**Hand-over after visit to a chain of maritime gift and museum shops**

They want a working brass spyglass on a table tripod, for sitting at a window and looking at ships. People buy it as a gift and leave it on show, but it must be a usable instrument. They expect to sell 600 a year.

**The view**
- Upright image, 6 to 8 times enlarged, at least 45 m wide at 1,000 m.
- Beam at the eye at least 4 mm wide, for dusk.
- Sharp from 4 m to the horizon, also for short-sighted users (to -4 dioptres) without glasses.
- The eyepiece end pulls out at least 25 mm by hand, as people expect of a spyglass, and stays where it is put.

**Aiming**
- Full turn, and 40° up and down from level. Both lock by hand.
- With the tilt lock eased, the telescope must not drop.

**Standing**
- At its lowest, with the telescope level, no more than 500 mm high. The eyepiece must rise at least 180 mm from there.
- At its lowest, the feet must stand wholly on the shops' round display plinth, 240 mm across.
- At its lowest, it stays up on an 8° slope, whichever way it points.
- Each leg holds 30 N with its lock finger-tight.
- People will lift it by the telescope. It must not come apart, even with the swivel lock eased for turning.

**Other points**
- No more than 1.8 kg, so that it posts as a 2 kg parcel.
- Heated rooms and sun lounges, 5 to 35 °C, dry winters and damp summers. No rain. The front glass needs covering against dust, with nothing loose to lose.
- Works cost about £170 each, and no more than £3,000 for tooling.

## Design

**What the brief means in loads and lengths**

The weight limit is 1.8 kg, so I take 20 N for the whole instrument. Lifted by the telescope, that 20 N hangs on the tilt pivot and the swivel. A sideways push can put no more than about 1 N m into the mount before the tripod tips. The legs see 30 N each. The hardest conflict is between the small plinth and the 8° slope.

**Seven times, the right way up**

A single negative eyepiece lens gives an upright image cheaply. At the lowest permitted power, 6, behind a 32 mm objective of 200 mm focal length, its field is about 32 / (167 × 6) = 0.032, or 32 m at 1,000 m. That fails the 45 m. Offset prisms would break the straight tube. I use a lens relay: two f 25 lenses at 1:1, then two f 40 lenses 25 apart, which act as f 29.

The power is 200 / 29 = 6.9, and the beam 32 / 6.9 = 4.6 mm. An 11 mm field stop gives 11 / 200, or 55 m at 1,000 m. All lenses are simple types to buy, which serves the cost aim. Black anodised aluminium spacers set the gaps inside the draw tube, and an O-ring squeezed by 18% behind the eye lens presses the stack forward.

**A coarse pull and a fine turn**

Focusing at 4 m needs 200² / 3,800 = 10.5 mm of movement, and -4 dioptres needs 4 × 29² / 1,000 = 3.4 mm. I give 20 mm, with infinity about 5 mm from the inner end. The rest covers scatter in the bought lenses.

One dioptre is only 0.85 mm, too fine for a push-pull tube. So the draw tube slides 29.7 mm between stops for the coarse movement, and a knurled ring does the focusing. The ring turns between two collars. A helical groove inside it, 10 mm per turn, drives a stainless steel pin in a straight slot, so a dioptre takes about 30° of ring.

Felt strips, 1 mm thick and squeezed to 0.85, provide the drag. On the draw tube, 223 mm² at about 0.06 MPa gives 13 N of pressure, hence roughly 4 to 8 N of friction.

**Holding a tail-heavy telescope**

The eye end outweighs the front by an estimated 0.16 N m at worst. With the focus tube, its bush and the focus ring in brass it would be 0.27 N m, so these three are aluminium. Friction at a 4 mm pivot rod alone has almost no lever. I put the clamp 21 mm below the pivot, on a spindle that passes through arc slots in two 2 mm side plates. The slots allow 45° each way and their ends are the stops.

A knob pinches one plate against the spindle's shoulder. With the knob eased, a wave washer still presses with an estimated 35 N: 2 faces × 35 N × 0.24 × 21 mm = 0.35 N m. The solid lens cap weighs 85 g and hangs 140 mm ahead of the pivot, which gives back 0.12 N m.

Lifting puts 10 N on each end of the pivot rod, about 18 mm out from its support in the post: 182 N mm / 6.3 mm³ = 29 MPa, low for brass.

**A swivel that cannot lift out**

The square post ends in a 9 mm spigot with a groove 2 mm deep. An M4 thumbscrew locks on the groove's floor. Two turns out, it has moved 1.4 mm and its tip is still in the groove. The neck there is 5 mm thick, and 1 N m gives at most about 82 MPa.

The swivel sleeve has its own M6 stud, which passes through the dome and head to a single nut. A pillar inside the hollow dome carries the nut's pull.

**Legs that grow, on a small plinth**

Brass tubes for the legs' six rails, 14 mm across with a 1 mm wall, would weigh 600 g. Solid acacia weighs about 190 g, so the rails are wood. A fluted wooden slider with hollow edges runs between each pair. It extends 214 mm, which lifts the eyepiece 208 mm at 14° of splay, and 58 mm of slider stays between the rails.

A brass band wraps one rail and carries a thumbscrew, which pushes the other rail against the slider. A light 0.2 N m on M4 gives 0.2 / (0.2 × 0.004) = 250 N. Two wood faces at a friction of 0.2 then hold 100 N. The rails stand 0.25 mm wide at their upper ends, so that damp wood still slides.

Chains to a centre ring limit the spread. At 14° the shoes reach a 230 mm circle, at 15° they fill the plinth to its edge, and at 16° they need 250 mm. I keep 14°, with 5 mm to spare for placing it by hand.

**Six hundred sets without dies**

- **Round brass pieces** are turned from free-cutting C360. The barrel, with a 0.5 mm wall, and the draw tube are drawn C260 tube.
- **The focus tube, its bush and the focus ring** are turned from 6061 aluminium and anodised black, like the lens spacers.
- **Side plates, bands, shoes and pads** are laser cut from C260 sheet. The folded ones have inside bend radii of at least 1 mm.
- **The three-armed head** would start as a 0.67 kg disc if milled from solid, and a die would use up the tooling money. It is sand cast, with lugs that taper from 6.5 to 5 mm to leave the mould, then drilled in line.
- **Rails and sliders** are sawn and routed with the grain lengthwise, then stained and varnished.
- **Bought:** lenses, chains, rings, screws, nuts, washers, hinge studs and the O-ring. One thumbscrew design serves all three legs and the swivel.

**Putting it together**

1. Solder the barrel, its rings, reducer, guide tube, front sleeve and eye post in a jig, before any glass or felt goes in.
2. Build the legs, bolt the sleeve and dome to the head, hang the legs and link the chains.
3. Glue on the nameplate, and fit the objective and front collar.
4. Feed the draw tube into the focus tube from the front, because its stop ring is wider than the bore. Slide both into the guide tube, screw in the pin, wind on the focus ring and fit the rear collar.
5. Add the bush, the lens stack and the eye cap.
6. Join the telescope to the post and plates, stand the post in its sleeve and hang the cap.

**Against the brief**

- **Power and image:** met, 6.9 times and upright.
- **Field:** met, 55 m, dimming towards the rim.
- **Beam:** met, 4.6 mm.
- **Focus range:** met by calculation, about 3 m to infinity and past -4 dioptres. To be tested with bought lenses.
- **Pull-out:** length met, 29.7 mm; pulling it one-handed is open, as told below. Its friction is to be tested.
- **Turn and tilt:** met, 360° and 45° each way, both locked by hand.
- **No drop when eased:** 0.35 against 0.16 N m, both estimates. To be tested.
- **Height and rise:** met, 452 mm level, and 208 mm.
- **Plinth:** met, 230 mm.
- **Slope:** not shown yet, as the sum has too little to spare. The line through two feet runs 53 mm from the middle. The worst case is aiming 45° up with the eyepiece between two legs, the cap on and everything pulled out. The balance then lies about 10 mm back and 299 mm up, and (53 - 10) / 299 gives 8.2°. Level, it is about 9°. A brass focus tube, bush and focus ring would put 98 g more at the eye end and the balance 6 mm further back, and it would tip at about 7°. Even 15° of splay would leave no room to spare on the plinth. The balance is an estimate, so it must be weighed and the slope tested before release. If it tips, the shoes must be heavier, for which the mass leaves 0.1 kg.
- **Leg load:** met by calculation when freshly tightened, 100 N. Drying wood shrinks and slackens the lock, so its hold through a dry winter is to be tested; if it slips, the pad needs a spring.
- **Lifting:** met by calculation; the swivel holds for two turns.
- **Mass:** met, 1.70 kg, solid cap included. A barrel with a 1 mm wall, to take screws for the nameplate, and a brass focuser would make it 1.70 + 0.095 + 0.098 = 1.89 kg. So the wall is 0.5 mm, and the nameplate is glued.
- **Rooms and dust:** dust is met, as the cap covers the glass and hangs on a chain. Sliding in damp summers is to be tested. Heat is met: from 5 to 35 °C the aluminium focus tube takes up only 0.002 mm of its 0.05 mm play. Sunlight through the objective can blind or burn, so a warning must go with it.
- **Cost and tooling:** not costed; quotes must be held against £170 and £3,000 before release. Bought lenses, sand casting and the shared thumbscrew serve them.

Another weak spot remains. Pulling the draw tube with 4 N at 427 mm height makes 1.7 N m, more than tips the tripod, so it takes a second hand on the barrel, as spyglasses do. Whether the shops accept that is still to be asked. If they do, the leaflet must say so; if not, the draw liner must be cut to about a fifth of its area, to slide at under 1.7 N, and tested to still hold the tube where it is put.

design.py (build123d, millimetres) builds the pieces and their assembly, and ends with product, the parts list, where each made piece names the folder of its shop programs. Part 1 of 2:

FILE: design.py
"""Brass spyglass on a tilt and swivel mount, on a table tripod with sliding wooden legs."""
from math import acos, cos, degrees, radians, sin, sqrt, tan

from build123d import *


HEADING, TILT, SPLAY, LEG_ANGLES, SWIVEL_SCREW_ANGLE = 110, 18.5, 14, (0, 120, 240), -20
PLAY, EDGE, FINE, RELIEF = 0.05, 0.3, 0.5, 1.5  # running fit, edge break, tube threads' pitch and relief
SOLDER_GAP, KNURL_DEPTH = 0.1, 0.25
WAVE_T, WAVE_GAP = 0.5, 0.8  # wave washers, and the room that they are squeezed into

# Legs, measured down from the hinge
HINGE_R, HINGE_HOLE, STUD_D, STUD_LEN = 30, 6.2, 6, 50
RAIL_D, RAIL_X, RAIL_LEN = 14, 17, 289
RAIL_PLAY, PAD_SEAT = 0.25, 1.2  # room for the wood to swell, at the ferrules; flat under the pad
EAR_X = RAIL_X + RAIL_PLAY
FERRULE_D, FERRULE_TOP, FERRULE_END, FERRULE_SCREW_Z, EAR_T, EAR_W = 18, 11, 28.5, 22, 3, 13
RAIL_TOP = 12.5  # floor of the ferrule's socket
SLIDER_W, SLIDER_T, SLIDER_LEN, SLIDER_BEVEL = 24, 14, 288, 1.5
COVE_R = 8  # hollow edges that run on the rails
FLUTE_R, FLUTE_DEPTH, FLUTE_FROM, FLUTE_TO, FLUTE_RUNOUT = 6, 2, 67, 224, 12
PEG_D, PEG_H, PEG_Z, PEG_SEAT = 8, 6, 14, 3.5
STRIP_T, STRIP_R, BAND_T = 1, 1, 1.5
SHOE_W, SHOE_H, SHOE_SOLE = 23, 21, 15.5
SHOE_SCREWS = [(-5.5, 13), (5.5, 13), (0, 7.5)]  # across, and up from the slider's end
FOOT_D, FOOT_H, FOOT_R, FOOT_SPIGOT, FOOT_GROOVE_D, FOOT_GROOVE_W, FOOT_GROOVE_Z = 7, 7, 1, 4, 6.4, 0.5, -3.5
BAND_Z, BAND_W, BAND_R, BAND_Y, BAND_END, BAND_SCREW_Z = 267, 12, 2, 7.3, 27, 2.7
LEAN = RAIL_PLAY / (RAIL_TOP + RAIL_LEN)
LEG_X = round(EAR_X - LEAN * BAND_Z + RAIL_D / 2, 2)
LAP_X = BAND_END + BAND_T + PLAY  # the band's ends lap under the boss
BOSS_D, BOSS_H = 7.5, 4.5
BOSS_FLANGE_D, BOSS_FLANGE_T = 10, 1  # takes the screw's thrust inside the band
PAD_W, PAD_GAP, PAD_LIP, PAD_R = 14, 13, 8.5, 4
EYE_WIRE, EYE_WIRE_HOLE, EYE_R, EYE_LEG = 1.5, 1.7, 2.25, 3.5
EYE_SLOT_LEN = 2.3  # one leg's hole is a slot, so that an eye bent 0.5 wide or narrow still goes in; its flanks keep the solder gap
THUMB_D, THUMB_LEN, THUMB_HEAD_D, THUMB_HEAD_H, THUMB_TEETH = 4, 16, 11.5, 4, 36
BIG_SCREW, SMALL_SCREW = (2.5, 12, 5, 1.7), (2, 8, 4, 1.4)  # wood screws: d, length, head d, head height
PLATE_SCREW, COLLAR_SCREW = (3, 6, 6.9, 1.9), (2, 2, 3.8, 1.3)  # machine screws, likewise
HINGE_NUT, PIVOT_NUT = (6, 10, 4.8, 12, 7.2), (4, 7, 3.2, 8, 4.8)  # cap nuts, sized as DIN 1587: d, across flats, hexagon, height, thread
LOCK_NUT = (6, 10, 5.2, 7, 7)  # under the head
BIG_HOLE, SMALL_HOLE, BIG_PILOT, SMALL_PILOT, PILOT_DEPTH = 2.7, 2.2, 1.8, 1.4, 9
LINK_WIRE, LINK_R, LINKS, CENTRE_RING_R = 1.4, 4.2, 11, 6.8  # spreader chains

# Head and swivel
HEAD_T, HUB_R, HINGE_DROP, LUG_R, LUG_ROOT, LUG_TIP, HEAD_HOLE, HEAD_FILLET = 4, 23.5, 10, 6, 7, 5, 6.5, 4.5
ARM_W, ARM_END = 2 * EAR_X - EAR_T, HINGE_R + LUG_R + 0.5
DOME_D, DOME_H, DOME_R = 45, 18, 19
DOME_HOLLOW = [(21.3, 0), (20.6, 5), (18, 10.5), (11.5, 16)]
PILLAR_D, PILLAR_LEN = 10, DOME_HOLLOW[-1][1] + PLAY  # carries the nut's pull from the dome's crown to the head
SWIVEL_D, SWIVEL_H, SWIVEL_SCREW_Z = 15, 19, 11  # its wall gives the thumbscrew four threads
STEM_D, STEM_LEN, STEM_THREAD, WASHER_T = 6, 33, 13, 1.6  # stud through dome and head
SPIGOT_D, SPIGOT_LEN, GROOVE_D, GROOVE_W, SWIVEL_FLOOR = 9, 13, 5, 4.4, 4.5  # the eased screw keeps the post in for two turns

# Tilt mount
POST_W, POST_H, PIVOT_Z, PIVOT_D, PIVOT_END, PIVOT_SINK_D = 12.5, 39, 34.5, 4, 4, 6
SPINDLE_DROP, SPINDLE_D, SPINDLE_END, SPINDLE_BAR_D = 21, 5, 5, 9.5
DRAG_WASHER = (10, 5.3, 1)  # outside, bore, thickness
KNOB_D, KNOB_H, KNOB_NECK_D, KNOB_NECK_H, KNOB_DISH_D, KNOB_DISH, KNOB_THREAD, KNOB_TEETH = 16.5, 11, 11, 3, 11, 0.4, 6.5, 40
PLATE_T, PLATE_R, PLATE_DROP, HORN_X, HORN_R, WINDOW_Y, PLATE_HUB_R, VALLEY_R = 2, 38, 29.5, 35, 4.5, 20, 9.5, 9
PLATE_HOLE, PIVOT_HOLE, SLOT_W, TILT_RANGE, HUB_HOLE, HUB_HOLE_DROP = 3.4, 4.2, 5.6, 45, 5, 7
TICK_W, TICK_DEPTH, TICK_STEP, TICK_RANGE = 0.2, 0.3, 2.5, 75
AXIS_RISE = 30

# Telescope; each _AT is a piece's rear end, or the nameplate's middle, measured forward from the pivot
BARREL_D, BARREL_BORE, BARREL_LEN, BARREL_AT, SOCKET = 39, 38, 189, -56, 6
RING_D, RING_W = 45, 6
SLEEVE_D, SLEEVE_LEN, BEAD_D, BEAD_W, RIM_D, RIM_W, EYE_POST_Z = 44, 20, 47.5, 2, 49, 2.5, 13
MOUTH_D, MOUTH_DEPTH = 44.6, 3.5  # the lip centres the cap's plug before it meets the felt
APERTURE, SEAT_Z, RETAINER_D, RETAINER_W, CELL_THREAD_END, KEY_W, KEY_DEPTH = 32, 7.5, 36, 3, 10.5, 2, 1  # the objective goes in from the front
CAP_D, CAP_T, PLUG_D, CAP_PLUG = 48.5, 2.5, 44.3, 3.5
EYE_POST_D, EYE_POST_H, EYE_POST_HOLE, EYE_POST_HOLE_Z, EYE_POST_SPIGOT, EYE_POST_SUNK = 4.5, 8, 2.2, 5.5, 3, 1.5
WIRE, JUMP_RING_R, CAP_LINK_R, CAP_LINK_PITCH, CAP_LINKS = 1.2, 5.4, 2.2, 4.7, 12  # the links' twist is left out
NAME_T, NAME_W, NAME_ARC, NAME_AT = 0.5, 25, 52, 98
REDUCER_D, REDUCER_LEN, FLANGE_Z, CONE_Z, CONE_D, NECK_D, LIP_W, LIP_H = 42, 25, 17, 12, (34, 32), 30, 1, 0.6
GUIDE_D, GUIDE_BORE, GUIDE_AT, GUIDE_SOCKET, SCREW_ANGLE = 26, 24, -142.5, 8, -23
COLLAR_D, COLLAR_W, COLLAR_SEAT_D = 31.5, 7.5, 4
DOWEL_DEPTH, GRIP_PLAY = 0.8, 0.1  # a collar screw's head seats in its collar, and its tip dowels into the guide tube
GRIP_LEN, GRIP_D, GRIP_W, GRIP_TEETH = 29, 34.5, 14.5, 120
GRIP_FLUTES, GRIP_FLUTE_D, GRIP_FLUTE_DEPTH, GRIP_FLUTE_ANGLE = 6, 4, 1, -17
LEAD, HELIX_D, HELIX_W, FOCUS_TRAVEL = 10, 29.8, 5.1, 20  # greased helical groove in the focus ring
PIN_D, PIN_H, PIN_THREAD, PIN_SHANK_LEN, PIN_NECK_D, PIN_NECK_W, PIN_SLOT_W = 5, 2.6, 3, 2.8, 2.3, 0.9, 5.1
DRIVER_LEN, DRIVER_W, DRIVER_DEPTH = 3.4, 1, 1  # a closed slot leaves the pin's flank whole
FOCUS_AT = -167.5
FOCUS_LEN, FOCUS_STEP = 69, 43  # ahead of the step it guides the draw tube and carries the pin; its end stops the draw at the working length
BUSH_D, BUSH_W, BUSH_TEETH = 28.5, 4, 80
BUSH_LEN, BUSH_THREAD_D = BUSH_W + SOCKET, 22
# Friction liners of soft wool felt, SAE F-7, which presses with about 0.06 MPa; the focus liner's gap spans the pin's slot
FELT_T, FELT_SQUEEZE, FELT_W, CAP_FELT_W, FELT_ANGLE, FOCUS_FELT_ANGLE, FELT_Z, FOCUS_FELT_Z = 1, 0.15, 4, 2.5, 355, 325, 2, 62
DRAW_D, DRAW_BORE, DRAW_LEN, DRAW_PLAY = 18, 16.2, 116.2, 0.1
STOP_D, STOP_LEN, STOP_SOCKET = 20, 6.5, 5
EYECAP_D, EYECAP_LEN, EYECAP_RIM, EYECAP_NECK_D, EYECAP_WALL, EYECAP_AT, EYE_HOLE, EYECAP_TEETH = 31, 11, 3, 21, 2.5, -202, 8.5, 80
EYE_GROOVES, EYE_GROOVE_R, EYE_GROOVE_DEPTH = (6.5, 8.7, 10.9, 13.1), 0.5, 0.4

# Optics. Lenses: diameter, thickness, front and rear radius (0 is flat).
# Objective f 200, erecting pair f 25 at 1:1, eyepiece 2 x f 40 at 25 = f 29: 6.9 x, upright, exit pupil 4.6, eye relief 16.
# With the draw at its stop, infinity is 5 from the focuser's inner end, and the other 15 reach to 3 m.
OBJECTIVE, ERECTOR, EYE_LENS = (34, 6.5, 120, 300), (16, 4.5, 25, 25), (16, 3, 20.7, 0)
LENS_SEAT_D, STOP_T = 14, 1
O_RING_BORE, O_RING_CORD = 12, 2  # squeezed 18% behind the eye lens, once the eye cap seats on the tube's end
# Spacers: length, and the stop's hole and its place from the rear end
EYEPIECE_SPACER, FIELD_SPACER, RELAY_SPACER = (27,), (32, 11, 9), (47, 5, 19)


def sag(radius, d):
    return radius - sqrt(radius**2 - d**2 / 4) if radius else 0


def seated(lens, d):
    """A lens's thickness between two seats of diameter d."""
    return lens[1] - sag(lens[2], d) - sag(lens[3], d)


PLATE_Y = RING_D / 2
ROD_TIP, SPINDLE_TIP, SPINDLE_STUB = PLATE_Y + PLATE_T + PIVOT_END, PLATE_Y + PLATE_T + SPINDLE_END, -PLATE_Y - PLATE_T - 0.5
SLEEVE_AT = BARREL_AT + BARREL_LEN - SOCKET
REDUCER_AT = BARREL_AT + SOCKET - REDUCER_LEN
GUIDE_LEN = REDUCER_AT + GUIDE_SOCKET - GUIDE_AT
PIN_Z = COLLAR_W + GRIP_LEN / 2
GRIP_FLUTE_R = (GRIP_D + GRIP_FLUTE_D) / 2 - GRIP_FLUTE_DEPTH
COLLAR_ZS = (COLLAR_W / 2, 1.5 * COLLAR_W + GRIP_LEN)
FOCUS_PIN_Z = GUIDE_AT + PIN_Z - FOCUS_AT
BUSH_AT = FOCUS_AT - BUSH_W
DRAW_FRONT = EYECAP_AT + EYECAP_WALL + DRAW_LEN
COLLAR_SEAT_R = GUIDE_D / 2 - DOWEL_DEPTH + COLLAR_SCREW[1]
DRAG_SEAT = WAVE_GAP + DRAG_WASHER[2] - PLATE_Y
FELT_ROOM = 2 * (FELT_T - FELT_SQUEEZE)
FELT_SEAT_D, FOCUS_FELT_D, CAP_FELT_D = DRAW_D + FELT_ROOM, GUIDE_BORE - FELT_ROOM, PLUG_D + FELT_ROOM
SHOE_Z = FERRULE_END + SLIDER_LEN
HINGE_Z = (SHOE_Z + STRIP_T + FOOT_H - FOOT_R) * cos(radians(SPLAY)) + (FOOT_D / 2 - FOOT_R) * sin(radians(SPLAY)) + FOOT_R
NAME_OVAL = [(NAME_ARC / 2 * cos(radians(a)), NAME_W / 2 * sin(radians(a))) for a in range(0, 360, 15)]
# Scale ticks: angle from straight down, and where each starts and ends, measured from the pivot
TICKS = []
for k in range(round(2 * TICK_RANGE / TICK_STEP) + 1):
    angle, centre = k * TICK_STEP - TICK_RANGE, PLATE_R - PLATE_DROP
    rim = sqrt(PLATE_R**2 - (centre * sin(radians(angle)))**2) - centre * cos(radians(angle))
    TICKS.append((angle, rim - (2.8 if angle % 10 == 0 else 1.8), rim - EDGE))

UP = (Align.CENTER, Align.CENTER, Align.MIN)
DOWN = (Align.CENTER, Align.CENTER, Align.MAX)


def section(*corners):
    """Half section of a round piece. Corners are (diameter, z), or (diameter, z, chamfer)."""
    with BuildSketch(Plane.XZ) as half:
        Polygon(*[(c[0] / 2, c[1]) for c in corners], align=None)
        for d, z, size in (c for c in corners if len(c) == 3):
            chamfer(half.vertices().sort_by_distance((d / 2, z, 0))[0], size)
    return half.sketch


def tube_section(d, bore, length, edge=0.2):
    return section((bore, 0), (d, 0, edge), (d, length, edge), (bore, length))


def knurl(d, z, width, teeth):
    """The grooves of a straight knurl."""
    with BuildPart() as grooves:
        with BuildSketch(Plane.XY.offset(z)):
            Circle(d)
            Polygon(*[Vector(d / 2 + (0.1 if k % 2 else -KNURL_DEPTH), 0).rotate(Axis.Z, 180 * k / teeth) for k in range(2 * teeth)], align=None, mode=Mode.SUBTRACT)
        extrude(amount=width)
    return grooves.part


def radial(r, z, angle=0):
    """A place on a round piece's side, z pointing outward."""
    return Rot(0, 0, angle) * Pos(r, 0, z) * Rot(0, 90, 0)


# ---------------------------------------------------------------- Tripod

def make_ferrule():
    with BuildPart() as ferrule:
        with Locations((0, 0, -FERRULE_TOP)):
            Cylinder(EAR_W / 2, FERRULE_TOP, align=UP)
        Sphere(EAR_W / 2)
        Box(EAR_T, 2 * EAR_W, 2 * FERRULE_TOP, mode=Mode.INTERSECT)
        revolve(section((0, -FERRULE_TOP), (FERRULE_D, -FERRULE_TOP, EDGE), (FERRULE_D, -FERRULE_END, EDGE),
                        (RAIL_D + 0.2, -FERRULE_END), (RAIL_D + 0.2, -RAIL_TOP), (0, -RAIL_TOP)))
        with Locations(radial(EAR_T, 0)):
            Hole(HINGE_HOLE / 2)
        with Locations(radial(FERRULE_D / 2, -FERRULE_SCREW_Z, 90)):
            Hole(SMALL_HOLE / 2, FERRULE_D / 4)
    return ferrule.part


def make_rail(fixed=False):
    with BuildPart() as rail:
        Cylinder(RAIL_D / 2, RAIL_LEN, align=DOWN)
        chamfer(rail.edges().sort_by(Axis.Z)[0], 1)
        with Locations(radial(RAIL_D / 2, RAIL_TOP - FERRULE_SCREW_Z, 90)):
            Hole(SMALL_PILOT / 2, PILOT_DEPTH)
        if fixed:
            with Locations([radial(RAIL_D / 2, RAIL_TOP - BAND_Z + z, 180) for z in (-BAND_SCREW_Z, BAND_SCREW_Z)]):
                Hole(SMALL_PILOT / 2, PILOT_DEPTH)
        else:
            with Locations((RAIL_D / 2, 0, RAIL_TOP - BAND_Z)):
                Box(2 * PAD_SEAT, RAIL_D, PAD_GAP + 2 * BAND_T, mode=Mode.SUBTRACT)
    return rail.part


def make_fixed_rail():
    return make_rail(fixed=True)


def make_slider():
    face, cove = -SLIDER_T / 2, RAIL_X - RAIL_D / 2 + COVE_R
    with BuildPart() as slider:
        Box(SLIDER_W, SLIDER_T, SLIDER_LEN, align=DOWN)
        chamfer(slider.edges().filter_by(Axis.X).group_by(Axis.Z)[0], SLIDER_BEVEL)
        with BuildSketch():
            with Locations((-cove, 0), (cove, 0)):
                Circle(COVE_R)
        extrude(amount=-SLIDER_LEN, mode=Mode.SUBTRACT)
        with BuildLine(Plane.YZ) as path:
            y = face - FLUTE_R + FLUTE_DEPTH
            run = Line((y, -FLUTE_FROM - FLUTE_RUNOUT), (y, -FLUTE_TO + FLUTE_RUNOUT))
            TangentArc(run @ 0, (face - FLUTE_R - EDGE, -FLUTE_FROM), tangent=-(run % 0))
            TangentArc(run @ 1, (face - FLUTE_R - EDGE, -FLUTE_TO), tangent=run % 1)
        with BuildSketch(Plane(path.wire() @ 0, x_dir=(1, 0, 0), z_dir=path.wire() % 0)):
            Circle(FLUTE_R)
        sweep(path=path.wire(), mode=Mode.SUBTRACT)
        with Locations([Pos(x, face, z - SLIDER_LEN) * Rot(90, 0, 0) for x, z in SHOE_SCREWS]):
            Hole(BIG_PILOT / 2, BIG_SCREW[1] - 0.5)
        with Locations(radial(-face, -PEG_Z, 90)):
            Hole(BIG_PILOT / 2, PILOT_DEPTH + 0.5)
    return slider.part


def make_peg():
    with BuildPart() as peg:
        revolve(section((BIG_HOLE, 0), (PEG_D, 0), (PEG_D, PEG_H, EDGE), (BIG_SCREW[2] + 0.5, PEG_H),
                        (BIG_SCREW[2] + 0.5, PEG_SEAT), (BIG_HOLE, PEG_SEAT)))
    return peg.part


def make_shoe():
    y, z = -(SLIDER_T + STRIP_T) / 2, -STRIP_T / 2
    with BuildPart() as shoe:
        with BuildSketch(Plane.YZ):
            with BuildLine():
                FilletPolyline((y, SHOE_H - STRIP_T), (y, z), (y + z + SHOE_SOLE, z), radius=STRIP_R + STRIP_T / 2)
            trace(line_width=STRIP_T)
        extrude(amount=SHOE_W / 2, both=True)
        Hole(FOOT_SPIGOT / 2)
        with Locations([Pos(x, y, up) * Rot(90, 0, 0) for x, up in SHOE_SCREWS]):
            Hole(BIG_HOLE / 2)
    return shoe.part


def make_foot():
    with BuildPart() as foot:
        Cylinder(FOOT_D / 2, FOOT_H, align=DOWN)
        fillet(foot.edges().sort_by(Axis.Z)[0], FOOT_R)
        Cylinder((FOOT_SPIGOT - 0.2) / 2, STRIP_T, align=UP)
        with Locations((0, 0, FOOT_GROOVE_Z)):
            add(make_round(2 * FOOT_D, FOOT_GROOVE_D, FOOT_GROOVE_W), mode=Mode.SUBTRACT)
    return foot.part


def make_band():
    """Wraps the fixed rail, so that the screw's thrust only stretches it there."""
    t, wrap = BAND_T / 2, BAND_Y - LEG_X
    with BuildPart() as band:
        with BuildSketch():
            with BuildLine():
                FilletPolyline((LAP_X + t, BAND_Y - BAND_R), (LAP_X + t, -BAND_Y - t), (wrap, -BAND_Y - t), radius=BAND_R + t)
                CenterArc((wrap, 0), BAND_Y + t, 90, 180)
                FilletPolyline((wrap, BAND_Y + t), (BAND_END + t, BAND_Y + t), (BAND_END + t, BAND_R - BAND_Y), radius=BAND_R + t)
            trace(line_width=BAND_T)
        extrude(amount=BAND_W / 2, both=True)
        with Locations(radial(LAP_X, 0)):
            Hole(BOSS_D / 2, 3 * BAND_T)
        with Locations([radial(LEG_X, z, 180) for z in (-BAND_SCREW_Z, BAND_SCREW_Z)]):
            Hole(SMALL_HOLE / 2, 2 * BAND_T)
        with BuildSketch(Plane.XZ.offset(-BAND_Y)):
            with Locations((-EYE_R, 0)):
                Circle(EYE_WIRE_HOLE / 2)
            with Locations((EYE_R, 0)):
                SlotOverall(EYE_SLOT_LEN, EYE_WIRE_HOLE)
        extrude(amount=-BAND_T, mode=Mode.SUBTRACT)
    return band.part


def make_boss():
    d, top = BOSS_D - PLAY, LAP_X + BAND_T + BOSS_H - BAND_END
    with BuildPart() as boss:
        revolve(section((THUMB_D, -BOSS_FLANGE_T), (BOSS_FLANGE_D, -BOSS_FLANGE_T), (BOSS_FLANGE_D, 0), (d, 0), (d, top, 0.5), (THUMB_D, top)))
    return boss.part


def make_band_eye():
    with BuildPart() as eye:
        with BuildLine():
            Line((EYE_R, 0), (EYE_R, EYE_LEG))
            CenterArc((0, EYE_LEG), EYE_R, 0, 180)
            Line((-EYE_R, EYE_LEG), (-EYE_R, 0))
        with BuildSketch(Plane.XZ):
            with Locations((EYE_R, 0)):
                Circle(EYE_WIRE / 2)
        sweep()
    return eye.part


def make_pad():
    x, z = BAND_T / 2, (PAD_GAP + BAND_T) / 2
    with BuildPart() as pad:
        with BuildSketch(Plane.XZ):
            with BuildLine():
                FilletPolyline((PAD_LIP, z), (x, z), (x, -z), (PAD_LIP, -z), radius=1.5 * BAND_T)
            trace(line_width=BAND_T)
        extrude(amount=PAD_W / 2, both=True)
        fillet(pad.edges().filter_by(Axis.Z).group_by(Axis.X)[-1], PAD_R)
    return pad.part


def make_thumbscrew():
    top = THUMB_LEN + THUMB_HEAD_H
    with BuildPart() as screw:
        revolve(section((0, 0), (THUMB_D, 0, 0.5), (THUMB_D, THUMB_LEN), (THUMB_HEAD_D, THUMB_LEN, EDGE), (THUMB_HEAD_D, top, EDGE), (0, top)))
        add(knurl(THUMB_HEAD_D, THUMB_LEN, THUMB_HEAD_H, THUMB_TEETH), mode=Mode.SUBTRACT)
    return screw.part


def head_outline():
    with BuildSketch() as outline:
        Circle(HUB_R)
        for angle in LEG_ANGLES:
            with Locations(Rot(0, 0, angle)):
                Rectangle(ARM_W, ARM_END, align=(Align.CENTER, Align.MAX))
        fillet(outline.vertices().filter_by(lambda v: Vector(v).length < HUB_R + 0.1), HEAD_FILLET)
    return outline.sketch

def head_lugs(stock=0):
    """One arm's pair of lugs, tapered to leave the sand."""
    root, x, bottom = ARM_END - HINGE_R, ARM_W / 2, -HINGE_DROP - LUG_R
    with BuildPart() as lugs:
        with BuildSketch(Plane.YZ.shift_origin((0, -HINGE_R, 0))):
            with BuildLine():
                Polyline((-LUG_R, -HINGE_DROP), (-root, 0), (root, 0), (LUG_R, -HINGE_DROP))
                CenterArc((0, -HINGE_DROP), LUG_R, 180, 180)
            make_face()
        extrude(amount=ARM_W, both=True)
        with BuildSketch(Plane.XZ):
            Polygon((x - LUG_TIP, bottom), (x + stock, bottom), (x + 1.3 * stock, 0), (x - LUG_ROOT, 0), align=None)
            mirror(about=Plane.YZ)
        extrude(amount=2 * ARM_END, mode=Mode.INTERSECT)
    return lugs.part

def make_head():
    with BuildPart() as head:
        extrude(head_outline(), amount=-HEAD_T)
        with Locations([Rot(0, 0, angle) for angle in LEG_ANGLES]):
            add(head_lugs())
        Hole(HEAD_HOLE / 2)
        with Locations([Rot(0, 0, angle) * Pos(0, -HINGE_R, -HINGE_DROP) * Rot(0, 90, 0) for angle in LEG_ANGLES]):
            Hole(HINGE_HOLE / 2, RAIL_X)
    return head.part


def make_dome():
    with BuildPart() as dome:
        with BuildSketch(Plane.XZ):
            with BuildLine():
                crown = (DOME_D / 2 - DOME_R + sqrt(DOME_R**2 - DOME_H**2), DOME_H)
                RadiusArc(crown, (DOME_D / 2, 0), DOME_R)
                Polyline((DOME_D / 2, 0), *DOME_HOLLOW, (STEM_D / 2 + 0.1, DOME_HOLLOW[-1][1]), (STEM_D / 2 + 0.1, DOME_H), crown)
            make_face()
        revolve()
    return dome.part


def make_pillar():
    with BuildPart() as pillar:
        revolve(tube_section(PILLAR_D, STEM_D + 0.2, PILLAR_LEN))
    return pillar.part


def make_swivel_sleeve():
    with BuildPart() as sleeve:
        revolve(section((0, -STEM_LEN), (STEM_D, -STEM_LEN, 0.7), (STEM_D, 0), (SWIVEL_D, 0, EDGE), (SWIVEL_D, SWIVEL_H, EDGE),
                        (SPIGOT_D, SWIVEL_H, EDGE), (SPIGOT_D, SWIVEL_FLOOR), (0, SWIVEL_FLOOR)))
        with Locations(radial(SWIVEL_D / 2, SWIVEL_SCREW_Z)):
            Hole(THUMB_D / 2, SWIVEL_D / 2)
    return sleeve.part


# ---------------------------------------------------------------- Mount

def make_post():
    d, groove = SPIGOT_D - PLAY, SWIVEL_SCREW_Z - SWIVEL_H
    with BuildPart() as post:
        Box(POST_W, POST_W, POST_H, align=UP)
        revolve(section((0, -SPIGOT_LEN), (d, -SPIGOT_LEN, 0.5), (d, groove - GROOVE_W / 2), (GROOVE_D, groove - GROOVE_W / 2),
                        (GROOVE_D, groove + GROOVE_W / 2), (d, groove + GROOVE_W / 2), (d, 0), (0, 0)))
        with Locations([radial(POST_W / 2, PIVOT_Z, angle) for angle in (90, 270)]):
            CounterSinkHole((PIVOT_D + 0.1) / 2, PIVOT_SINK_D / 2, POST_W, 90)
        with Locations(radial(0, PIVOT_Z - SPINDLE_DROP, 90)):
            Hole((SPINDLE_BAR_D + SOLDER_GAP) / 2)
    return post.part


def make_pivot_rod():
    with BuildPart() as rod:
        Cylinder(PIVOT_D / 2, 2 * ROD_TIP)
        chamfer(rod.edges().filter_by(GeomType.CIRCLE), 0.5)
    return rod.part


def make_spindle():
    """One bar through the post. The knob pinches the near plate against its shoulder; its stub carries the drag washers and runs in the far plate's slot."""
    with BuildPart() as spindle:
        revolve(section((0, SPINDLE_STUB), (SPINDLE_D, SPINDLE_STUB, 0.5), (SPINDLE_D, DRAG_SEAT), (SPINDLE_BAR_D, DRAG_SEAT, EDGE),
                        (SPINDLE_BAR_D, PLATE_Y, EDGE), (SPINDLE_D, PLATE_Y), (SPINDLE_D, SPINDLE_TIP, 0.6), (0, SPINDLE_TIP)))
    return spindle.part


def make_knob():
    with BuildPart() as knob:
        revolve(section((SPINDLE_D, 0), (KNOB_NECK_D, 0, EDGE), (KNOB_NECK_D, KNOB_NECK_H), (KNOB_D, KNOB_NECK_H, 0.5), (KNOB_D, KNOB_H, 0.5),
                        (KNOB_DISH_D, KNOB_H), (KNOB_DISH_D, KNOB_H - KNOB_DISH), (0, KNOB_H - KNOB_DISH),
                        (0, KNOB_THREAD + 1.5), (SPINDLE_D - 0.8, KNOB_THREAD + 1.5), (SPINDLE_D - 0.8, KNOB_THREAD), (SPINDLE_D, KNOB_THREAD)))
        add(knurl(KNOB_D, KNOB_NECK_H, KNOB_H - KNOB_NECK_H, KNOB_TEETH), mode=Mode.SUBTRACT)
    return knob.part


def plate_outline():
    window, waist, reach = HORN_X - HORN_R, PLATE_R - PLATE_DROP, PLATE_HUB_R + VALLEY_R
    y = (reach**2 - (window - VALLEY_R)**2 + WINDOW_Y**2) / (2 * WINDOW_Y)
    valley, middle = Vector(sqrt(reach**2 - y**2), y), Vector(0, WINDOW_Y)
    outer, inner = valley + (valley - middle).normalized() * VALLEY_R, valley.normalized() * PLATE_HUB_R
    with BuildSketch() as outline:
        with BuildLine():
            rim = CenterArc((0, waist), PLATE_R, 270, 80)
            TangentArc(rim @ 1, (HORN_X + HORN_R, AXIS_RISE), tangent=rim % 1)
            CenterArc((HORN_X, AXIS_RISE), HORN_R, 0, 180)
            Line((window, AXIS_RISE), (window, WINDOW_Y))
            RadiusArc((window, WINDOW_Y), outer, window)
            RadiusArc(outer, inner, VALLEY_R)
            RadiusArc(inner, (0, PLATE_HUB_R), -PLATE_HUB_R)
            mirror(about=Plane.YZ)
        make_face()
        SlotArc(Edge.make_circle(SPINDLE_DROP, start_angle=270 - TILT_RANGE, end_angle=270 + TILT_RANGE), SLOT_W, mode=Mode.SUBTRACT)
        Circle(PIVOT_HOLE / 2, mode=Mode.SUBTRACT)
        with Locations((0, -HUB_HOLE_DROP)):
            Circle(HUB_HOLE / 2, mode=Mode.SUBTRACT)
        with Locations((-HORN_X, AXIS_RISE), (HORN_X, AXIS_RISE)):
            Circle(PLATE_HOLE / 2, mode=Mode.SUBTRACT)
    return outline.sketch


def make_side_plate():
    with BuildPart() as plate:
        extrude(plate_outline(), amount=PLATE_T, dir=(0, 0, 1))
        with BuildSketch(Plane.XY.offset(PLATE_T)):
            for angle, start, end in TICKS:
                with Locations(Rot(0, 0, angle) * Pos(0, -(start + end) / 2)):
                    Rectangle(TICK_W, end - start)
        extrude(amount=-TICK_DEPTH, mode=Mode.SUBTRACT)
    return plate.part


# ---------------------------------------------------------------- Telescope

def make_barrel():
    with BuildPart() as barrel:
        revolve(tube_section(BARREL_D, BARREL_BORE, BARREL_LEN))
        with Locations([radial(0, z - BARREL_AT, 90) for z in (-HORN_X, HORN_X)]):
            Hole(PLATE_HOLE / 2)
    return barrel.part


def make_barrel_ring():
    with BuildPart() as ring:
        revolve(tube_section(RING_D, BARREL_D + SOLDER_GAP, RING_W, EDGE))
        with Locations(radial(0, RING_W / 2, 90)):
            Hole(PLATE_SCREW[0] / 2)
    return ring.part


def make_front_sleeve():
    rim, floor, seat, socket = SLEEVE_LEN - RIM_W, SLEEVE_LEN - MOUTH_DEPTH, OBJECTIVE[0] + 0.1, BARREL_D + SOLDER_GAP
    with BuildPart() as sleeve:
        revolve(section((socket, 0), (SLEEVE_D, 0, 0.5), (SLEEVE_D, rim - BEAD_W), (BEAD_D, rim - BEAD_W, 0.5), (BEAD_D, rim),
                        (RIM_D, rim, EDGE), (RIM_D, SLEEVE_LEN, 0.6), (MOUTH_D, SLEEVE_LEN, EDGE), (MOUTH_D, floor), (RETAINER_D, floor),
                        (RETAINER_D, CELL_THREAD_END), (seat, CELL_THREAD_END), (seat, SEAT_Z), (APERTURE, SEAT_Z),
                        (APERTURE, SOCKET), (socket, SOCKET)))
        with Locations((0, 0, floor)):
            Cylinder(CAP_FELT_D / 2, CAP_FELT_W, align=UP, mode=Mode.SUBTRACT)
        with Locations(radial(SLEEVE_D / 2, EYE_POST_Z, 180)):
            Hole(EYE_POST_SPIGOT / 2, EYE_POST_SUNK + 0.5)
    return sleeve.part


def make_retainer():
    with BuildPart() as retainer:
        revolve(tube_section(RETAINER_D, APERTURE, RETAINER_W, EDGE))
        Box(2 * RETAINER_D, KEY_W, KEY_DEPTH, align=UP, mode=Mode.SUBTRACT)
    return retainer.part


def make_lens_cap():
    """Left solid, it offsets the weight of the eye end."""
    with BuildPart() as cap:
        revolve(section((0, 0), (CAP_D, 0, 0.6), (CAP_D, -CAP_T, 0.6), (PLUG_D, -CAP_T), (PLUG_D, -CAP_T - CAP_PLUG, 0.5), (0, -CAP_T - CAP_PLUG)))
        Hole(EYE_POST_SPIGOT / 2, EYE_POST_SUNK + 0.5)
    return cap.part


def make_eye_post():
    spigot = EYE_POST_SPIGOT - PLAY
    with BuildPart() as post:
        revolve(section((0, -EYE_POST_SUNK), (spigot, -EYE_POST_SUNK), (spigot, 0), (EYE_POST_D, 0), (EYE_POST_D, EYE_POST_H, 0.5), (0, EYE_POST_H)))
        with Locations(radial(0, EYE_POST_HOLE_Z, 90)):
            Hole(EYE_POST_HOLE / 2)
    return post.part


def make_nameplate():
    """An oval, rolled to the barrel."""
    r = BARREL_D / 2
    oval = [(x / (r + NAME_T / 2), z) for x, z in NAME_OVAL]
    with BuildPart() as plate:
        for x in (r / 8, r + 2 * NAME_T):
            with BuildSketch(Plane.YZ.offset(x)):
                with BuildLine():
                    add(Edge.make_spline([(x * tan(turn), z) for turn, z in oval], periodic=True, parameters=list(range(len(oval) + 1))))
                make_face()
        loft(ruled=True)
        add(make_round(2 * (r + NAME_T), 2 * r, 2 * NAME_W).moved(Pos(0, 0, -NAME_W) * Rot(0, 0, 180)), mode=Mode.INTERSECT)
    return plate.part


def make_reducer():
    seat, wide, narrow = REDUCER_LEN - SOCKET, BARREL_D + SOLDER_GAP, GUIDE_D + SOLDER_GAP
    with BuildPart() as reducer:
        revolve(section((narrow, 0), (NECK_D, 0, 0.5), (NECK_D, CONE_Z), (CONE_D[1], CONE_Z), (CONE_D[0], FLANGE_Z), (REDUCER_D, FLANGE_Z, EDGE),
                        (REDUCER_D, REDUCER_LEN, EDGE), (wide, REDUCER_LEN), (wide, seat), (NECK_D + 1, seat),
                        (NECK_D, CONE_Z + 1), (NECK_D - 2, CONE_Z + 1), (NECK_D - 2, GUIDE_SOCKET + 1),
                        (GUIDE_BORE + 0.5, GUIDE_SOCKET + 1), (GUIDE_BORE + 0.5, GUIDE_SOCKET), (narrow, GUIDE_SOCKET)))
        with BuildSketch(Plane.XY.offset(FLANGE_Z)):
            Circle(REDUCER_D / 2 - LIP_W)
            Circle(CONE_D[0] / 2, mode=Mode.SUBTRACT)
        extrude(amount=LIP_H, mode=Mode.SUBTRACT)
    return reducer.part


def make_guide_tube():
    with BuildPart() as guide:
        revolve(tube_section(GUIDE_D, GUIDE_BORE, GUIDE_LEN, EDGE))
        with BuildSketch(radial(0, PIN_Z)):
            SlotCenterToCenter(FOCUS_TRAVEL, PIN_SLOT_W)
        extrude(amount=GUIDE_D, mode=Mode.SUBTRACT)
        with Locations([radial(GUIDE_D / 2, z) for z in COLLAR_ZS]):
            Hole((COLLAR_SCREW[0] + PLAY) / 2, 3)
    return guide.part


def make_collar():
    with BuildPart() as collar:
        revolve(tube_section(COLLAR_D, GUIDE_D + PLAY, COLLAR_W, 0.4))
        with Locations(radial(COLLAR_D / 2, COLLAR_W / 2)):
            CounterBoreHole(COLLAR_SCREW[0] / 2, COLLAR_SEAT_D / 2, COLLAR_D / 2 - COLLAR_SEAT_R, COLLAR_W)
    return collar.part


def make_focus_ring():
    end, grip, bore = GRIP_LEN / 2 - GRIP_PLAY, GRIP_W / 2, GUIDE_D + 0.1
    with BuildPart() as groove:
        with BuildSketch(Plane.XZ):
            with Locations((HELIX_D / 2, 0)):
                Rectangle(3, HELIX_W, align=(Align.MAX, Align.CENTER))
        sweep(path=Edge.make_helix(LEAD, LEAD, HELIX_D / 2), is_frenet=True)
    with BuildPart() as ring:
        revolve(section((bore, -end), (COLLAR_D, -end, 0.2), (COLLAR_D, -grip), (GRIP_D, -grip, EDGE),
                        (GRIP_D, grip, EDGE), (COLLAR_D, grip), (COLLAR_D, end, 0.2), (bore, end)))
        add(knurl(GRIP_D, -grip, GRIP_W, GRIP_TEETH), mode=Mode.SUBTRACT)
        with PolarLocations(GRIP_FLUTE_R, GRIP_FLUTES, GRIP_FLUTE_ANGLE):
            Hole(GRIP_FLUTE_D / 2)
        for turn in range(-2, 2):
            add(groove.part.moved(Pos(0, 0, turn * LEAD)), mode=Mode.SUBTRACT)
    return ring.part


def make_drive_pin():
    with BuildPart() as pin:
        revolve(section((0, -PIN_SHANK_LEN), (PIN_THREAD, -PIN_SHANK_LEN, EDGE), (PIN_THREAD, -PIN_NECK_W), (PIN_NECK_D, -PIN_NECK_W),
                        (PIN_NECK_D, 0), (PIN_D, 0), (PIN_D, PIN_H, 0.2), (0, PIN_H)))
        with BuildSketch(Plane.XY.offset(PIN_H)):
            SlotOverall(DRIVER_LEN, DRIVER_W)
        extrude(amount=-DRIVER_DEPTH, mode=Mode.SUBTRACT)
    return pin.part


def make_focus_tube():
    d, core, bore = GUIDE_BORE - PLAY, BUSH_THREAD_D - FINE, DRAW_D + DRAW_PLAY
    with BuildPart() as tube:
        revolve(section((BUSH_THREAD_D, 0), (d, 0, 0.2), (d, FOCUS_LEN, EDGE), (bore, FOCUS_LEN), (bore, FOCUS_STEP),
                        (core, FOCUS_STEP), (core, SOCKET + 1), (BUSH_THREAD_D, SOCKET + 1)))
        with Locations((0, 0, FOCUS_FELT_Z)):
            add(make_round(GUIDE_D, FOCUS_FELT_D, FELT_W), mode=Mode.SUBTRACT)
        with Locations(radial(d / 2, FOCUS_PIN_Z)):
            Hole(PIN_THREAD / 2, 5)
    return tube.part


def make_bush():
    bore, neck = DRAW_D + DRAW_PLAY, BUSH_THREAD_D - 0.7
    with BuildPart() as bush:
        revolve(section((bore, 0), (BUSH_D - 5, 0), (BUSH_D, 1), (BUSH_D, BUSH_W, EDGE), (neck, BUSH_W), (neck, BUSH_W + RELIEF),
                        (BUSH_THREAD_D, BUSH_W + RELIEF), (BUSH_THREAD_D, BUSH_LEN, 0.4), (bore, BUSH_LEN),
                        (bore, FELT_Z + FELT_W), (FELT_SEAT_D, FELT_Z + FELT_W), (FELT_SEAT_D, FELT_Z), (bore, FELT_Z)))
        add(knurl(BUSH_D, 0, BUSH_W, BUSH_TEETH), mode=Mode.SUBTRACT)
    return bush.part


def make_felt(bore, width=FELT_W, angle=FELT_ANGLE):
    d = bore + 2 * FELT_T
    with BuildPart() as liner:
        revolve(section((bore, 0), (d, 0), (d, width), (bore, width)), revolution_arc=angle)
    return liner.part


def make_draw_liner():
    return make_felt(FELT_SEAT_D - 2 * FELT_T)


def make_focus_liner():
    return make_felt(FOCUS_FELT_D, angle=FOCUS_FELT_ANGLE)


def make_cap_liner():
    return make_felt(CAP_FELT_D - 2 * FELT_T, CAP_FELT_W)


def make_draw_tube():
    with BuildPart() as tube:
        revolve(tube_section(DRAW_D, DRAW_BORE, DRAW_LEN, EDGE))
    return tube.part


def make_stop_ring():
    bore = DRAW_D + SOLDER_GAP
    with BuildPart() as ring:
        revolve(section((bore, 0), (STOP_D, 0, 0.2), (STOP_D, STOP_LEN, EDGE), (LENS_SEAT_D, STOP_LEN), (LENS_SEAT_D, STOP_SOCKET), (bore, STOP_SOCKET)))
    return ring.part


def make_lens_spacer(length, stop_d=0, stop_z=0):
    d = DRAW_BORE - 0.2
    with BuildPart() as spacer:
        revolve(tube_section(d, LENS_SEAT_D, length))
        if stop_d:
            revolve(section((stop_d, stop_z), (d, stop_z), (d, stop_z + STOP_T), (stop_d, stop_z + STOP_T)))
    return spacer.part


def make_eyepiece_spacer():
    return make_lens_spacer(*EYEPIECE_SPACER)


def make_field_spacer():
    return make_lens_spacer(*FIELD_SPACER)


def make_relay_spacer():
    return make_lens_spacer(*RELAY_SPACER)


def make_eye_cap():
    with BuildPart() as cap:
        revolve(section((EYE_HOLE, 0), (EYECAP_D, 0, 0.6), (EYECAP_D, EYECAP_RIM), (EYECAP_NECK_D + 3, 2 * EYECAP_RIM),
                        (EYECAP_NECK_D, EYECAP_LEN - 3), (EYECAP_NECK_D, EYECAP_LEN),
                        (DRAW_D, EYECAP_LEN), (DRAW_D, EYECAP_WALL), (EYE_HOLE, EYECAP_WALL)))
        with Locations((0, 0, EYE_GROOVE_DEPTH - EYE_GROOVE_R)):
            for r in EYE_GROOVES:
                Torus(r, EYE_GROOVE_R, mode=Mode.SUBTRACT)
        add(knurl(EYECAP_D, 0, EYECAP_RIM + 1, EYECAP_TEETH), mode=Mode.SUBTRACT)
    return cap.part


# ---------------------------------------------------------------- Bought parts

def make_lens(lens, seat_d):
    """The rear face meets its seat at z = 0."""
    d, thickness, front, rear = lens
    low = -sag(rear, seat_d)
    back, top = (d / 2, low + sag(rear, d)), (d / 2, low + thickness - sag(front, d))
    with BuildPart() as glass:
        with BuildSketch(Plane.XZ):
            with BuildLine():
                RadiusArc(back, (0, low), rear) if rear else Line(back, (0, low))
                Line((0, low), (0, low + thickness))
                RadiusArc((0, low + thickness), top, front)
                Line(top, back)
            make_face()
        revolve()
    return glass.part


def make_screw(d, length, head_d, head_h, wood=False):
    """A slotted screw, its head on z = 0."""
    tip = [(0, -length), (d, 1.2 * d - length)] if wood else [(0, -length), (d, -length, d / 8)]
    with BuildPart() as screw:
        revolve(section(*tip, (d, 0), (head_d, 0), (head_d, head_h, head_h / 4), (0, head_h)))
        with Locations((0, 0, head_h)):
            Box(2 * head_d, d / 4, d / 2, mode=Mode.SUBTRACT)
    return screw.part


def make_stud():
    with BuildPart() as stud:
        revolve(section((0, 0), (STUD_D, 0), (STUD_D, -STUD_LEN, 0.6), (0, -STUD_LEN)))
    return stud.part


def make_nut(d, flats, hex_h, cap_h, depth):
    with BuildPart() as nut:
        with BuildSketch():
            RegularPolygon(flats / 2, 6, major_radius=False)
        extrude(amount=hex_h)
        revolve(section((0, 0), (flats, 0), (1.2 * flats, flats / 6), (1.2 * flats, hex_h - flats / 6), (flats, hex_h), (0, hex_h)), mode=Mode.INTERSECT)
        Cylinder(0.47 * flats, cap_h, align=UP)
        fillet(nut.edges().sort_by(Axis.Z)[-1], (cap_h - hex_h) / 3.5)
        Hole(d / 2, depth)
    return nut.part


def make_round(d, bore, length):
    with BuildPart() as part:
        revolve(section((bore, 0), (d, 0), (d, length), (bore, length)))
    return part.part

def make_o_ring():
    with BuildPart() as ring:
        Torus((O_RING_BORE + O_RING_CORD) / 2, O_RING_CORD / 2)
    return ring.part


def make_link(wire, r, straight=0):
    """A wire link in the XZ plane, its length along z."""
    with BuildPart() as link:
        with BuildSketch(Plane.XZ, mode=Mode.PRIVATE) as shape:
            SlotCenterToCenter(straight, 2 * r, rotation=90) if straight else Circle(r)
        path = shape.sketch.wire()
        with BuildSketch(Plane(path @ 0, z_dir=path % 0)):
            Circle(wire / 2)
        sweep(path=path)
    return link.part


def make_chain(wire, r, pitch, count):
    """Links from the origin toward -z, each turned square to the one before."""
    link = make_link(wire, r, round(pitch + wire - 2 * r, 2))
    return Compound([link.moved(Pos(0, 0, -k * pitch) * Rot(0, 0, 90 * k)) for k in range(count)])


if __name__ == "__main__":
    # Tripod
    legs = [Rot(0, 0, angle) * Pos(0, -HINGE_R, HINGE_Z) * Rot(-SPLAY, 0, 0) for angle in LEG_ANGLES]
    # The rails lean in from their ferrules, and the band closes their lower ends on the slider
    rails = [leg * Pos(side * EAR_X, 0) * Rot(0, side * degrees(LEAN), 0) for leg in legs for side in (-1, 1)]
    ears = [leg * radial(EAR_X + EAR_T / 2, 0, angle) for leg in legs for angle in (180, 0)]
    bands = [leg * Pos(0, 0, -BAND_Z) for leg in legs]
    shoes = [leg * Pos(0, 0, -SHOE_Z) for leg in legs]
    pegs = [leg * radial(SLIDER_T / 2, -FERRULE_END - PEG_Z, 90) for leg in legs]
    head = Pos(0, 0, HINGE_Z + HINGE_DROP)
    dome = head * Pos(0, 0, PLAY)
    swivel = dome * Pos(0, 0, DOME_H) * Rot(0, 0, SWIVEL_SCREW_ANGLE)
    swivel_screw = swivel * radial(GROOVE_D / 2, SWIVEL_SCREW_Z)
    # Each chain runs taut from its band's eye down to the centre ring
    link_pitch, first_link = 2 * LINK_R - LINK_WIRE, LINK_R - (EYE_WIRE + LINK_WIRE) / 2
    eye = (bands[0] * Pos(0, BAND_Y + EYE_LEG + EYE_R)).position
    reach = first_link + (LINKS - 1) * link_pitch + LINK_R - LINK_WIRE
    droop = acos((-eye.Y - CENTRE_RING_R) / reach)
    chains = [Rot(0, 0, angle) * Pos(eye) * Rot(90 - degrees(droop), 0, 0) * Pos(0, 0, -first_link) * Rot(0, 0, 90) for angle in LEG_ANGLES]
    centre_ring = Pos(0, 0, eye.Z - reach * sin(droop)) * Rot(90, 0, 0)
    # Mount: x toward the objective, y toward the knob. Telescope: z toward the objective, x up.
    post = dome * Pos(0, 0, DOME_H + SWIVEL_H) * Rot(0, 0, HEADING)
    spindle = post * radial(0, PIVOT_Z - SPINDLE_DROP, 90)
    knob = spindle * Pos(0, 0, PLATE_Y + PLATE_T)
    cradle = post * Pos(0, 0, PIVOT_Z) * Rot(0, -TILT, 0)
    plates = [cradle * Rot(0, 0, angle) * Pos(0, -PLATE_Y) * Rot(90, 0, 0) for angle in (180, 0)]
    scope = cradle * Pos(0, 0, AXIS_RISE) * Rot(0, 90, 0) * Rot(0, 0, 180)
    sleeve = scope * Pos(0, 0, SLEEVE_AT)
    guide = scope * Pos(0, 0, GUIDE_AT) * Rot(0, 0, SCREW_ANGLE)
    pin = guide * radial((GUIDE_BORE - PLAY) / 2, PIN_Z)
    # The lens stack, from the eye forward
    thin, thick = seated(EYE_LENS, LENS_SEAT_D), seated(ERECTOR, LENS_SEAT_D)
    stack = [thin, EYEPIECE_SPACER[0], thin, FIELD_SPACER[0], thick, RELAY_SPACER[0], thick]
    at = [scope * Pos(0, 0, DRAW_FRONT - sum(stack[k:])) for k in range(len(stack) + 1)]
    # The cap hangs plumb under the sleeve's eye post
    eye_post = sleeve * radial(SLEEVE_D / 2, EYE_POST_Z, 180)
    hook = Pos((eye_post * Pos(0, 0, EYE_POST_HOLE_Z)).position) * Rot(0, 0, HEADING)
    cap_chain = hook * Pos(0, 0, -2 * JUMP_RING_R - (CAP_LINK_PITCH - WIRE) / 2)
    low_ring = hook * Pos(0, 0, WIRE - 3 * JUMP_RING_R - CAP_LINKS * CAP_LINK_PITCH)
    cap = low_ring * Pos(0, 0, -JUMP_RING_R - EYE_POST_HOLE_Z) * Rot(0, 0, 90)

    ferrule, fixed_rail, rail, slider, peg = make_ferrule(), make_fixed_rail(), make_rail(), make_slider(), make_peg()
    shoe, foot, band, boss, band_eye, pad = make_shoe(), make_foot(), make_band(), make_boss(), make_band_eye(), make_pad()
    thumbscrew, side_plate, barrel_ring, collar, eyelet = make_thumbscrew(), make_side_plate(), make_barrel_ring(), make_collar(), make_eye_post()
    big_screw, small_screw = make_screw(*BIG_SCREW, wood=True), make_screw(*SMALL_SCREW, wood=True)
    plate_screw, collar_screw = make_screw(*PLATE_SCREW), make_screw(*COLLAR_SCREW)
    stud, hinge_nut, pivot_nut, hinge_washer = make_stud(), make_nut(*HINGE_NUT), make_nut(*PIVOT_NUT), make_round(12, 6.4, WAVE_T)
    chain, jump_ring = make_chain(LINK_WIRE, LINK_R, link_pitch, LINKS), make_link(WIRE, JUMP_RING_R)
    eye_lens, erector = make_lens(EYE_LENS, LENS_SEAT_D), make_lens(ERECTOR, LENS_SEAT_D)

    assembly = Compound(children=[
        head * make_head(),  # Head-1
        head * make_pillar(),  # Pillar-1
        dome * make_dome(),  # Dome-1
        swivel * make_swivel_sleeve(),  # Swivel sleeve-1
        head * Pos(0, 0, -HEAD_T - WASHER_T) * make_round(12, 6.4, WASHER_T),  # Washer-1
        head * Pos(0, 0, -HEAD_T - WASHER_T) * Rot(180, 0, 0) * make_nut(*LOCK_NUT),  # Nut-1
        *[leg * radial(STUD_LEN / 2, 0) * stud for leg in legs],  # Hinge stud
        *[place * Pos(0, 0, (WAVE_GAP - WAVE_T) / 2) * hinge_washer for place in ears],  # Hinge washer
        *[place * Pos(0, 0, WAVE_GAP) * hinge_nut for place in ears],  # Hinge nut
        *[place * ferrule for place in rails],  # Ferrule
        *[place * radial(FERRULE_D / 2, -FERRULE_SCREW_Z, 90) * small_screw for place in rails],  # Ferrule screw
        *[place * Pos(0, 0, -RAIL_TOP) * fixed_rail for place in rails[::2]],  # Fixed rail
        *[place * Pos(0, 0, -RAIL_TOP) * rail for place in rails[1::2]],  # Rail
        *[leg * Pos(0, 0, -FERRULE_END) * slider for leg in legs],  # Slider
        *[place * peg for place in pegs],  # Peg
        *[place * Pos(0, 0, PEG_SEAT) * big_screw for place in pegs],  # Peg screw
        *[place * shoe for place in shoes],  # Shoe
        *[place * Pos(0, 0, -STRIP_T) * foot for place in shoes],  # Foot
        *[place * Pos(x, -SLIDER_T / 2 - STRIP_T, z) * Rot(90, 0, 9 * x) * big_screw for place in shoes for x, z in SHOE_SCREWS],  # Shoe screw
        *[place * band for place in bands],  # Band
        *[place * radial(LEG_X + BAND_T, z, 180) * small_screw for place in bands for z in (-BAND_SCREW_Z, BAND_SCREW_Z)],  # Band screw
        *[place * radial(BAND_END, 0) * boss for place in bands],  # Boss
        *[place * Pos(0, BAND_Y) * band_eye for place in bands],  # Band eye
        *[place * Pos(LEG_X - PAD_SEAT, 0) * pad for place in bands],  # Pad
        *[place * radial(LEG_X - PAD_SEAT + BAND_T, 0) * thumbscrew for place in bands],  # Thumbscrew
        swivel_screw * thumbscrew,  # Thumbscrew-4
        *[place * chain for place in chains],  # Spreader chain
        centre_ring * make_link(LINK_WIRE, CENTRE_RING_R),  # Centre ring-1
        post * make_post(),  # Post-1
        spindle * make_spindle(),  # Spindle-1
        spindle * Pos(0, 0, DRAG_SEAT - (WAVE_GAP + WAVE_T) / 2) * make_round(*DRAG_WASHER[:2], WAVE_T),  # Drag spring-1
        spindle * Pos(0, 0, -PLATE_Y) * make_round(*DRAG_WASHER),  # Drag washer-1
        knob * make_knob(),  # Knob-1
        cradle * Rot(90, 0, 0) * make_pivot_rod(),  # Pivot rod-1
        *[place * side_plate for place in plates],  # Side plate
        *[place * Pos(0, 0, PLATE_T) * pivot_nut for place in plates],  # Pivot nut
        *[place * Pos(x, AXIS_RISE, PLATE_T) * Rot(0, 0, -45) * plate_screw for place in plates for x in (-HORN_X, HORN_X)],  # Plate screw
        scope * Pos(0, 0, BARREL_AT) * make_barrel(),  # Barrel-1
        *[scope * Pos(0, 0, z - RING_W / 2) * barrel_ring for z in (-HORN_X, HORN_X)],  # Barrel ring
        scope * Pos(0, 0, NAME_AT) * make_nameplate(),  # Nameplate-1
        sleeve * make_front_sleeve(),  # Front sleeve-1
        sleeve * Pos(0, 0, SEAT_Z) * make_lens(OBJECTIVE, APERTURE),  # Objective-1
        sleeve * Pos(0, 0, SEAT_Z + seated(OBJECTIVE, APERTURE) + RETAINER_W) * Rot(180, 0, 0) * make_retainer(),  # Retainer-1
        sleeve * Pos(0, 0, SLEEVE_LEN - MOUTH_DEPTH) * make_cap_liner(),  # Cap liner-1
        *[place * eyelet for place in (eye_post, cap)],  # Eye post
        *[place * jump_ring for place in (hook * Pos(0, 0, -JUMP_RING_R) * Rot(0, 0, 90), low_ring)],  # Jump ring
        cap_chain * make_chain(WIRE, CAP_LINK_R, CAP_LINK_PITCH, CAP_LINKS),  # Cap chain-1
        cap * make_lens_cap(),  # Lens cap-1
        scope * Pos(0, 0, REDUCER_AT) * make_reducer(),  # Reducer-1
        guide * make_guide_tube(),  # Guide tube-1
        *[guide * Pos(0, 0, z - COLLAR_W / 2) * collar for z in COLLAR_ZS],  # Collar
        *[guide * radial(COLLAR_SEAT_R, z) * Rot(0, 0, 40) * collar_screw for z in COLLAR_ZS],  # Collar screw
        guide * Pos(0, 0, PIN_Z) * make_focus_ring(),  # Focus ring-1
        pin * make_drive_pin(),  # Drive pin-1
        guide * Pos(0, 0, FOCUS_AT - GUIDE_AT) * make_focus_tube(),  # Focus tube-1
        scope * Pos(0, 0, BUSH_AT) * make_bush(),  # Bush-1
        scope * Pos(0, 0, BUSH_AT + FELT_Z) * make_draw_liner(),  # Draw liner-1
        guide * Pos(0, 0, FOCUS_AT - GUIDE_AT + FOCUS_FELT_Z) * Rot(0, 0, 180 - FOCUS_FELT_ANGLE / 2) * make_focus_liner(),  # Focus liner-1
        at[7] * Pos(0, 0, -DRAW_LEN) * make_draw_tube(),  # Draw tube-1
        at[7] * Pos(0, 0, -STOP_SOCKET) * make_stop_ring(),  # Stop ring-1
        *[place * eye_lens for place in (at[0], at[3] * Rot(180, 0, 0))],  # Eyepiece lens
        *[place * erector for place in (at[4], at[6])],  # Erecting lens
        at[1] * make_eyepiece_spacer(),  # Eyepiece spacer-1
        at[3] * make_field_spacer(),  # Field spacer-1
        at[5] * make_relay_spacer(),  # Relay spacer-1
        at[0] * Pos(0, 0, (sum(stack) - DRAW_LEN) / 2) * make_o_ring(),  # O-ring-1
        scope * Pos(0, 0, EYECAP_AT) * make_eye_cap(),  # Eye cap-1
    ])

    def way(place, x=0, y=0, z=0):
        """A direction of that place, in the product's frame."""
        return list((place * Pos(x, y, z)).position - place.position)

    def made(*names, material="brass C360", finish="brass", **more):
        return {name: {"folder": name.lower().replace(" ", "_"), "material": material, "finish": finish, **more} for name in names}

    def fastener(name, d, pitch, length, male=True):
        return {"bought": name, "material": "brass", "finish": "brass", "threads": [{"male": male, "d": d, "pitch": pitch, "from": [0, 0, 0], "to": [0, 0, -length]}]}

    def wire(name):
        return {"bought": name, "material": "steel", "finish": DARK}

    def lens(name):
        return {"bought": name, "material": "glass", "finish": "clear"}

    def put(*copies, along=None, travel=30):
        return {"put": list(copies), **({"from": along, "travel": travel} if along else {})}

    def joint(name, kind, on, place, axis, limits=None, **more):
        return {"name": name, "type": kind, "on": on, "moves": name, "at": list(place.position), "axis": axis, **({"range": limits} if limits else {}), **more}

    DARK = "dark bronze"
    ahead, astern, side, far = way(scope, z=1), way(scope, z=-1), way(spindle, z=1), way(spindle, z=-1)
    big, small = fastener("slotted pan head wood screw 2.5 x 12", 2.5, -1.1, 12), fastener("slotted pan head wood screw 2 x 8", 2, -0.9, 8)
    leg_travel = BAND_Z - BAND_W / 2 - FERRULE_END - PEG_Z - PEG_D / 2
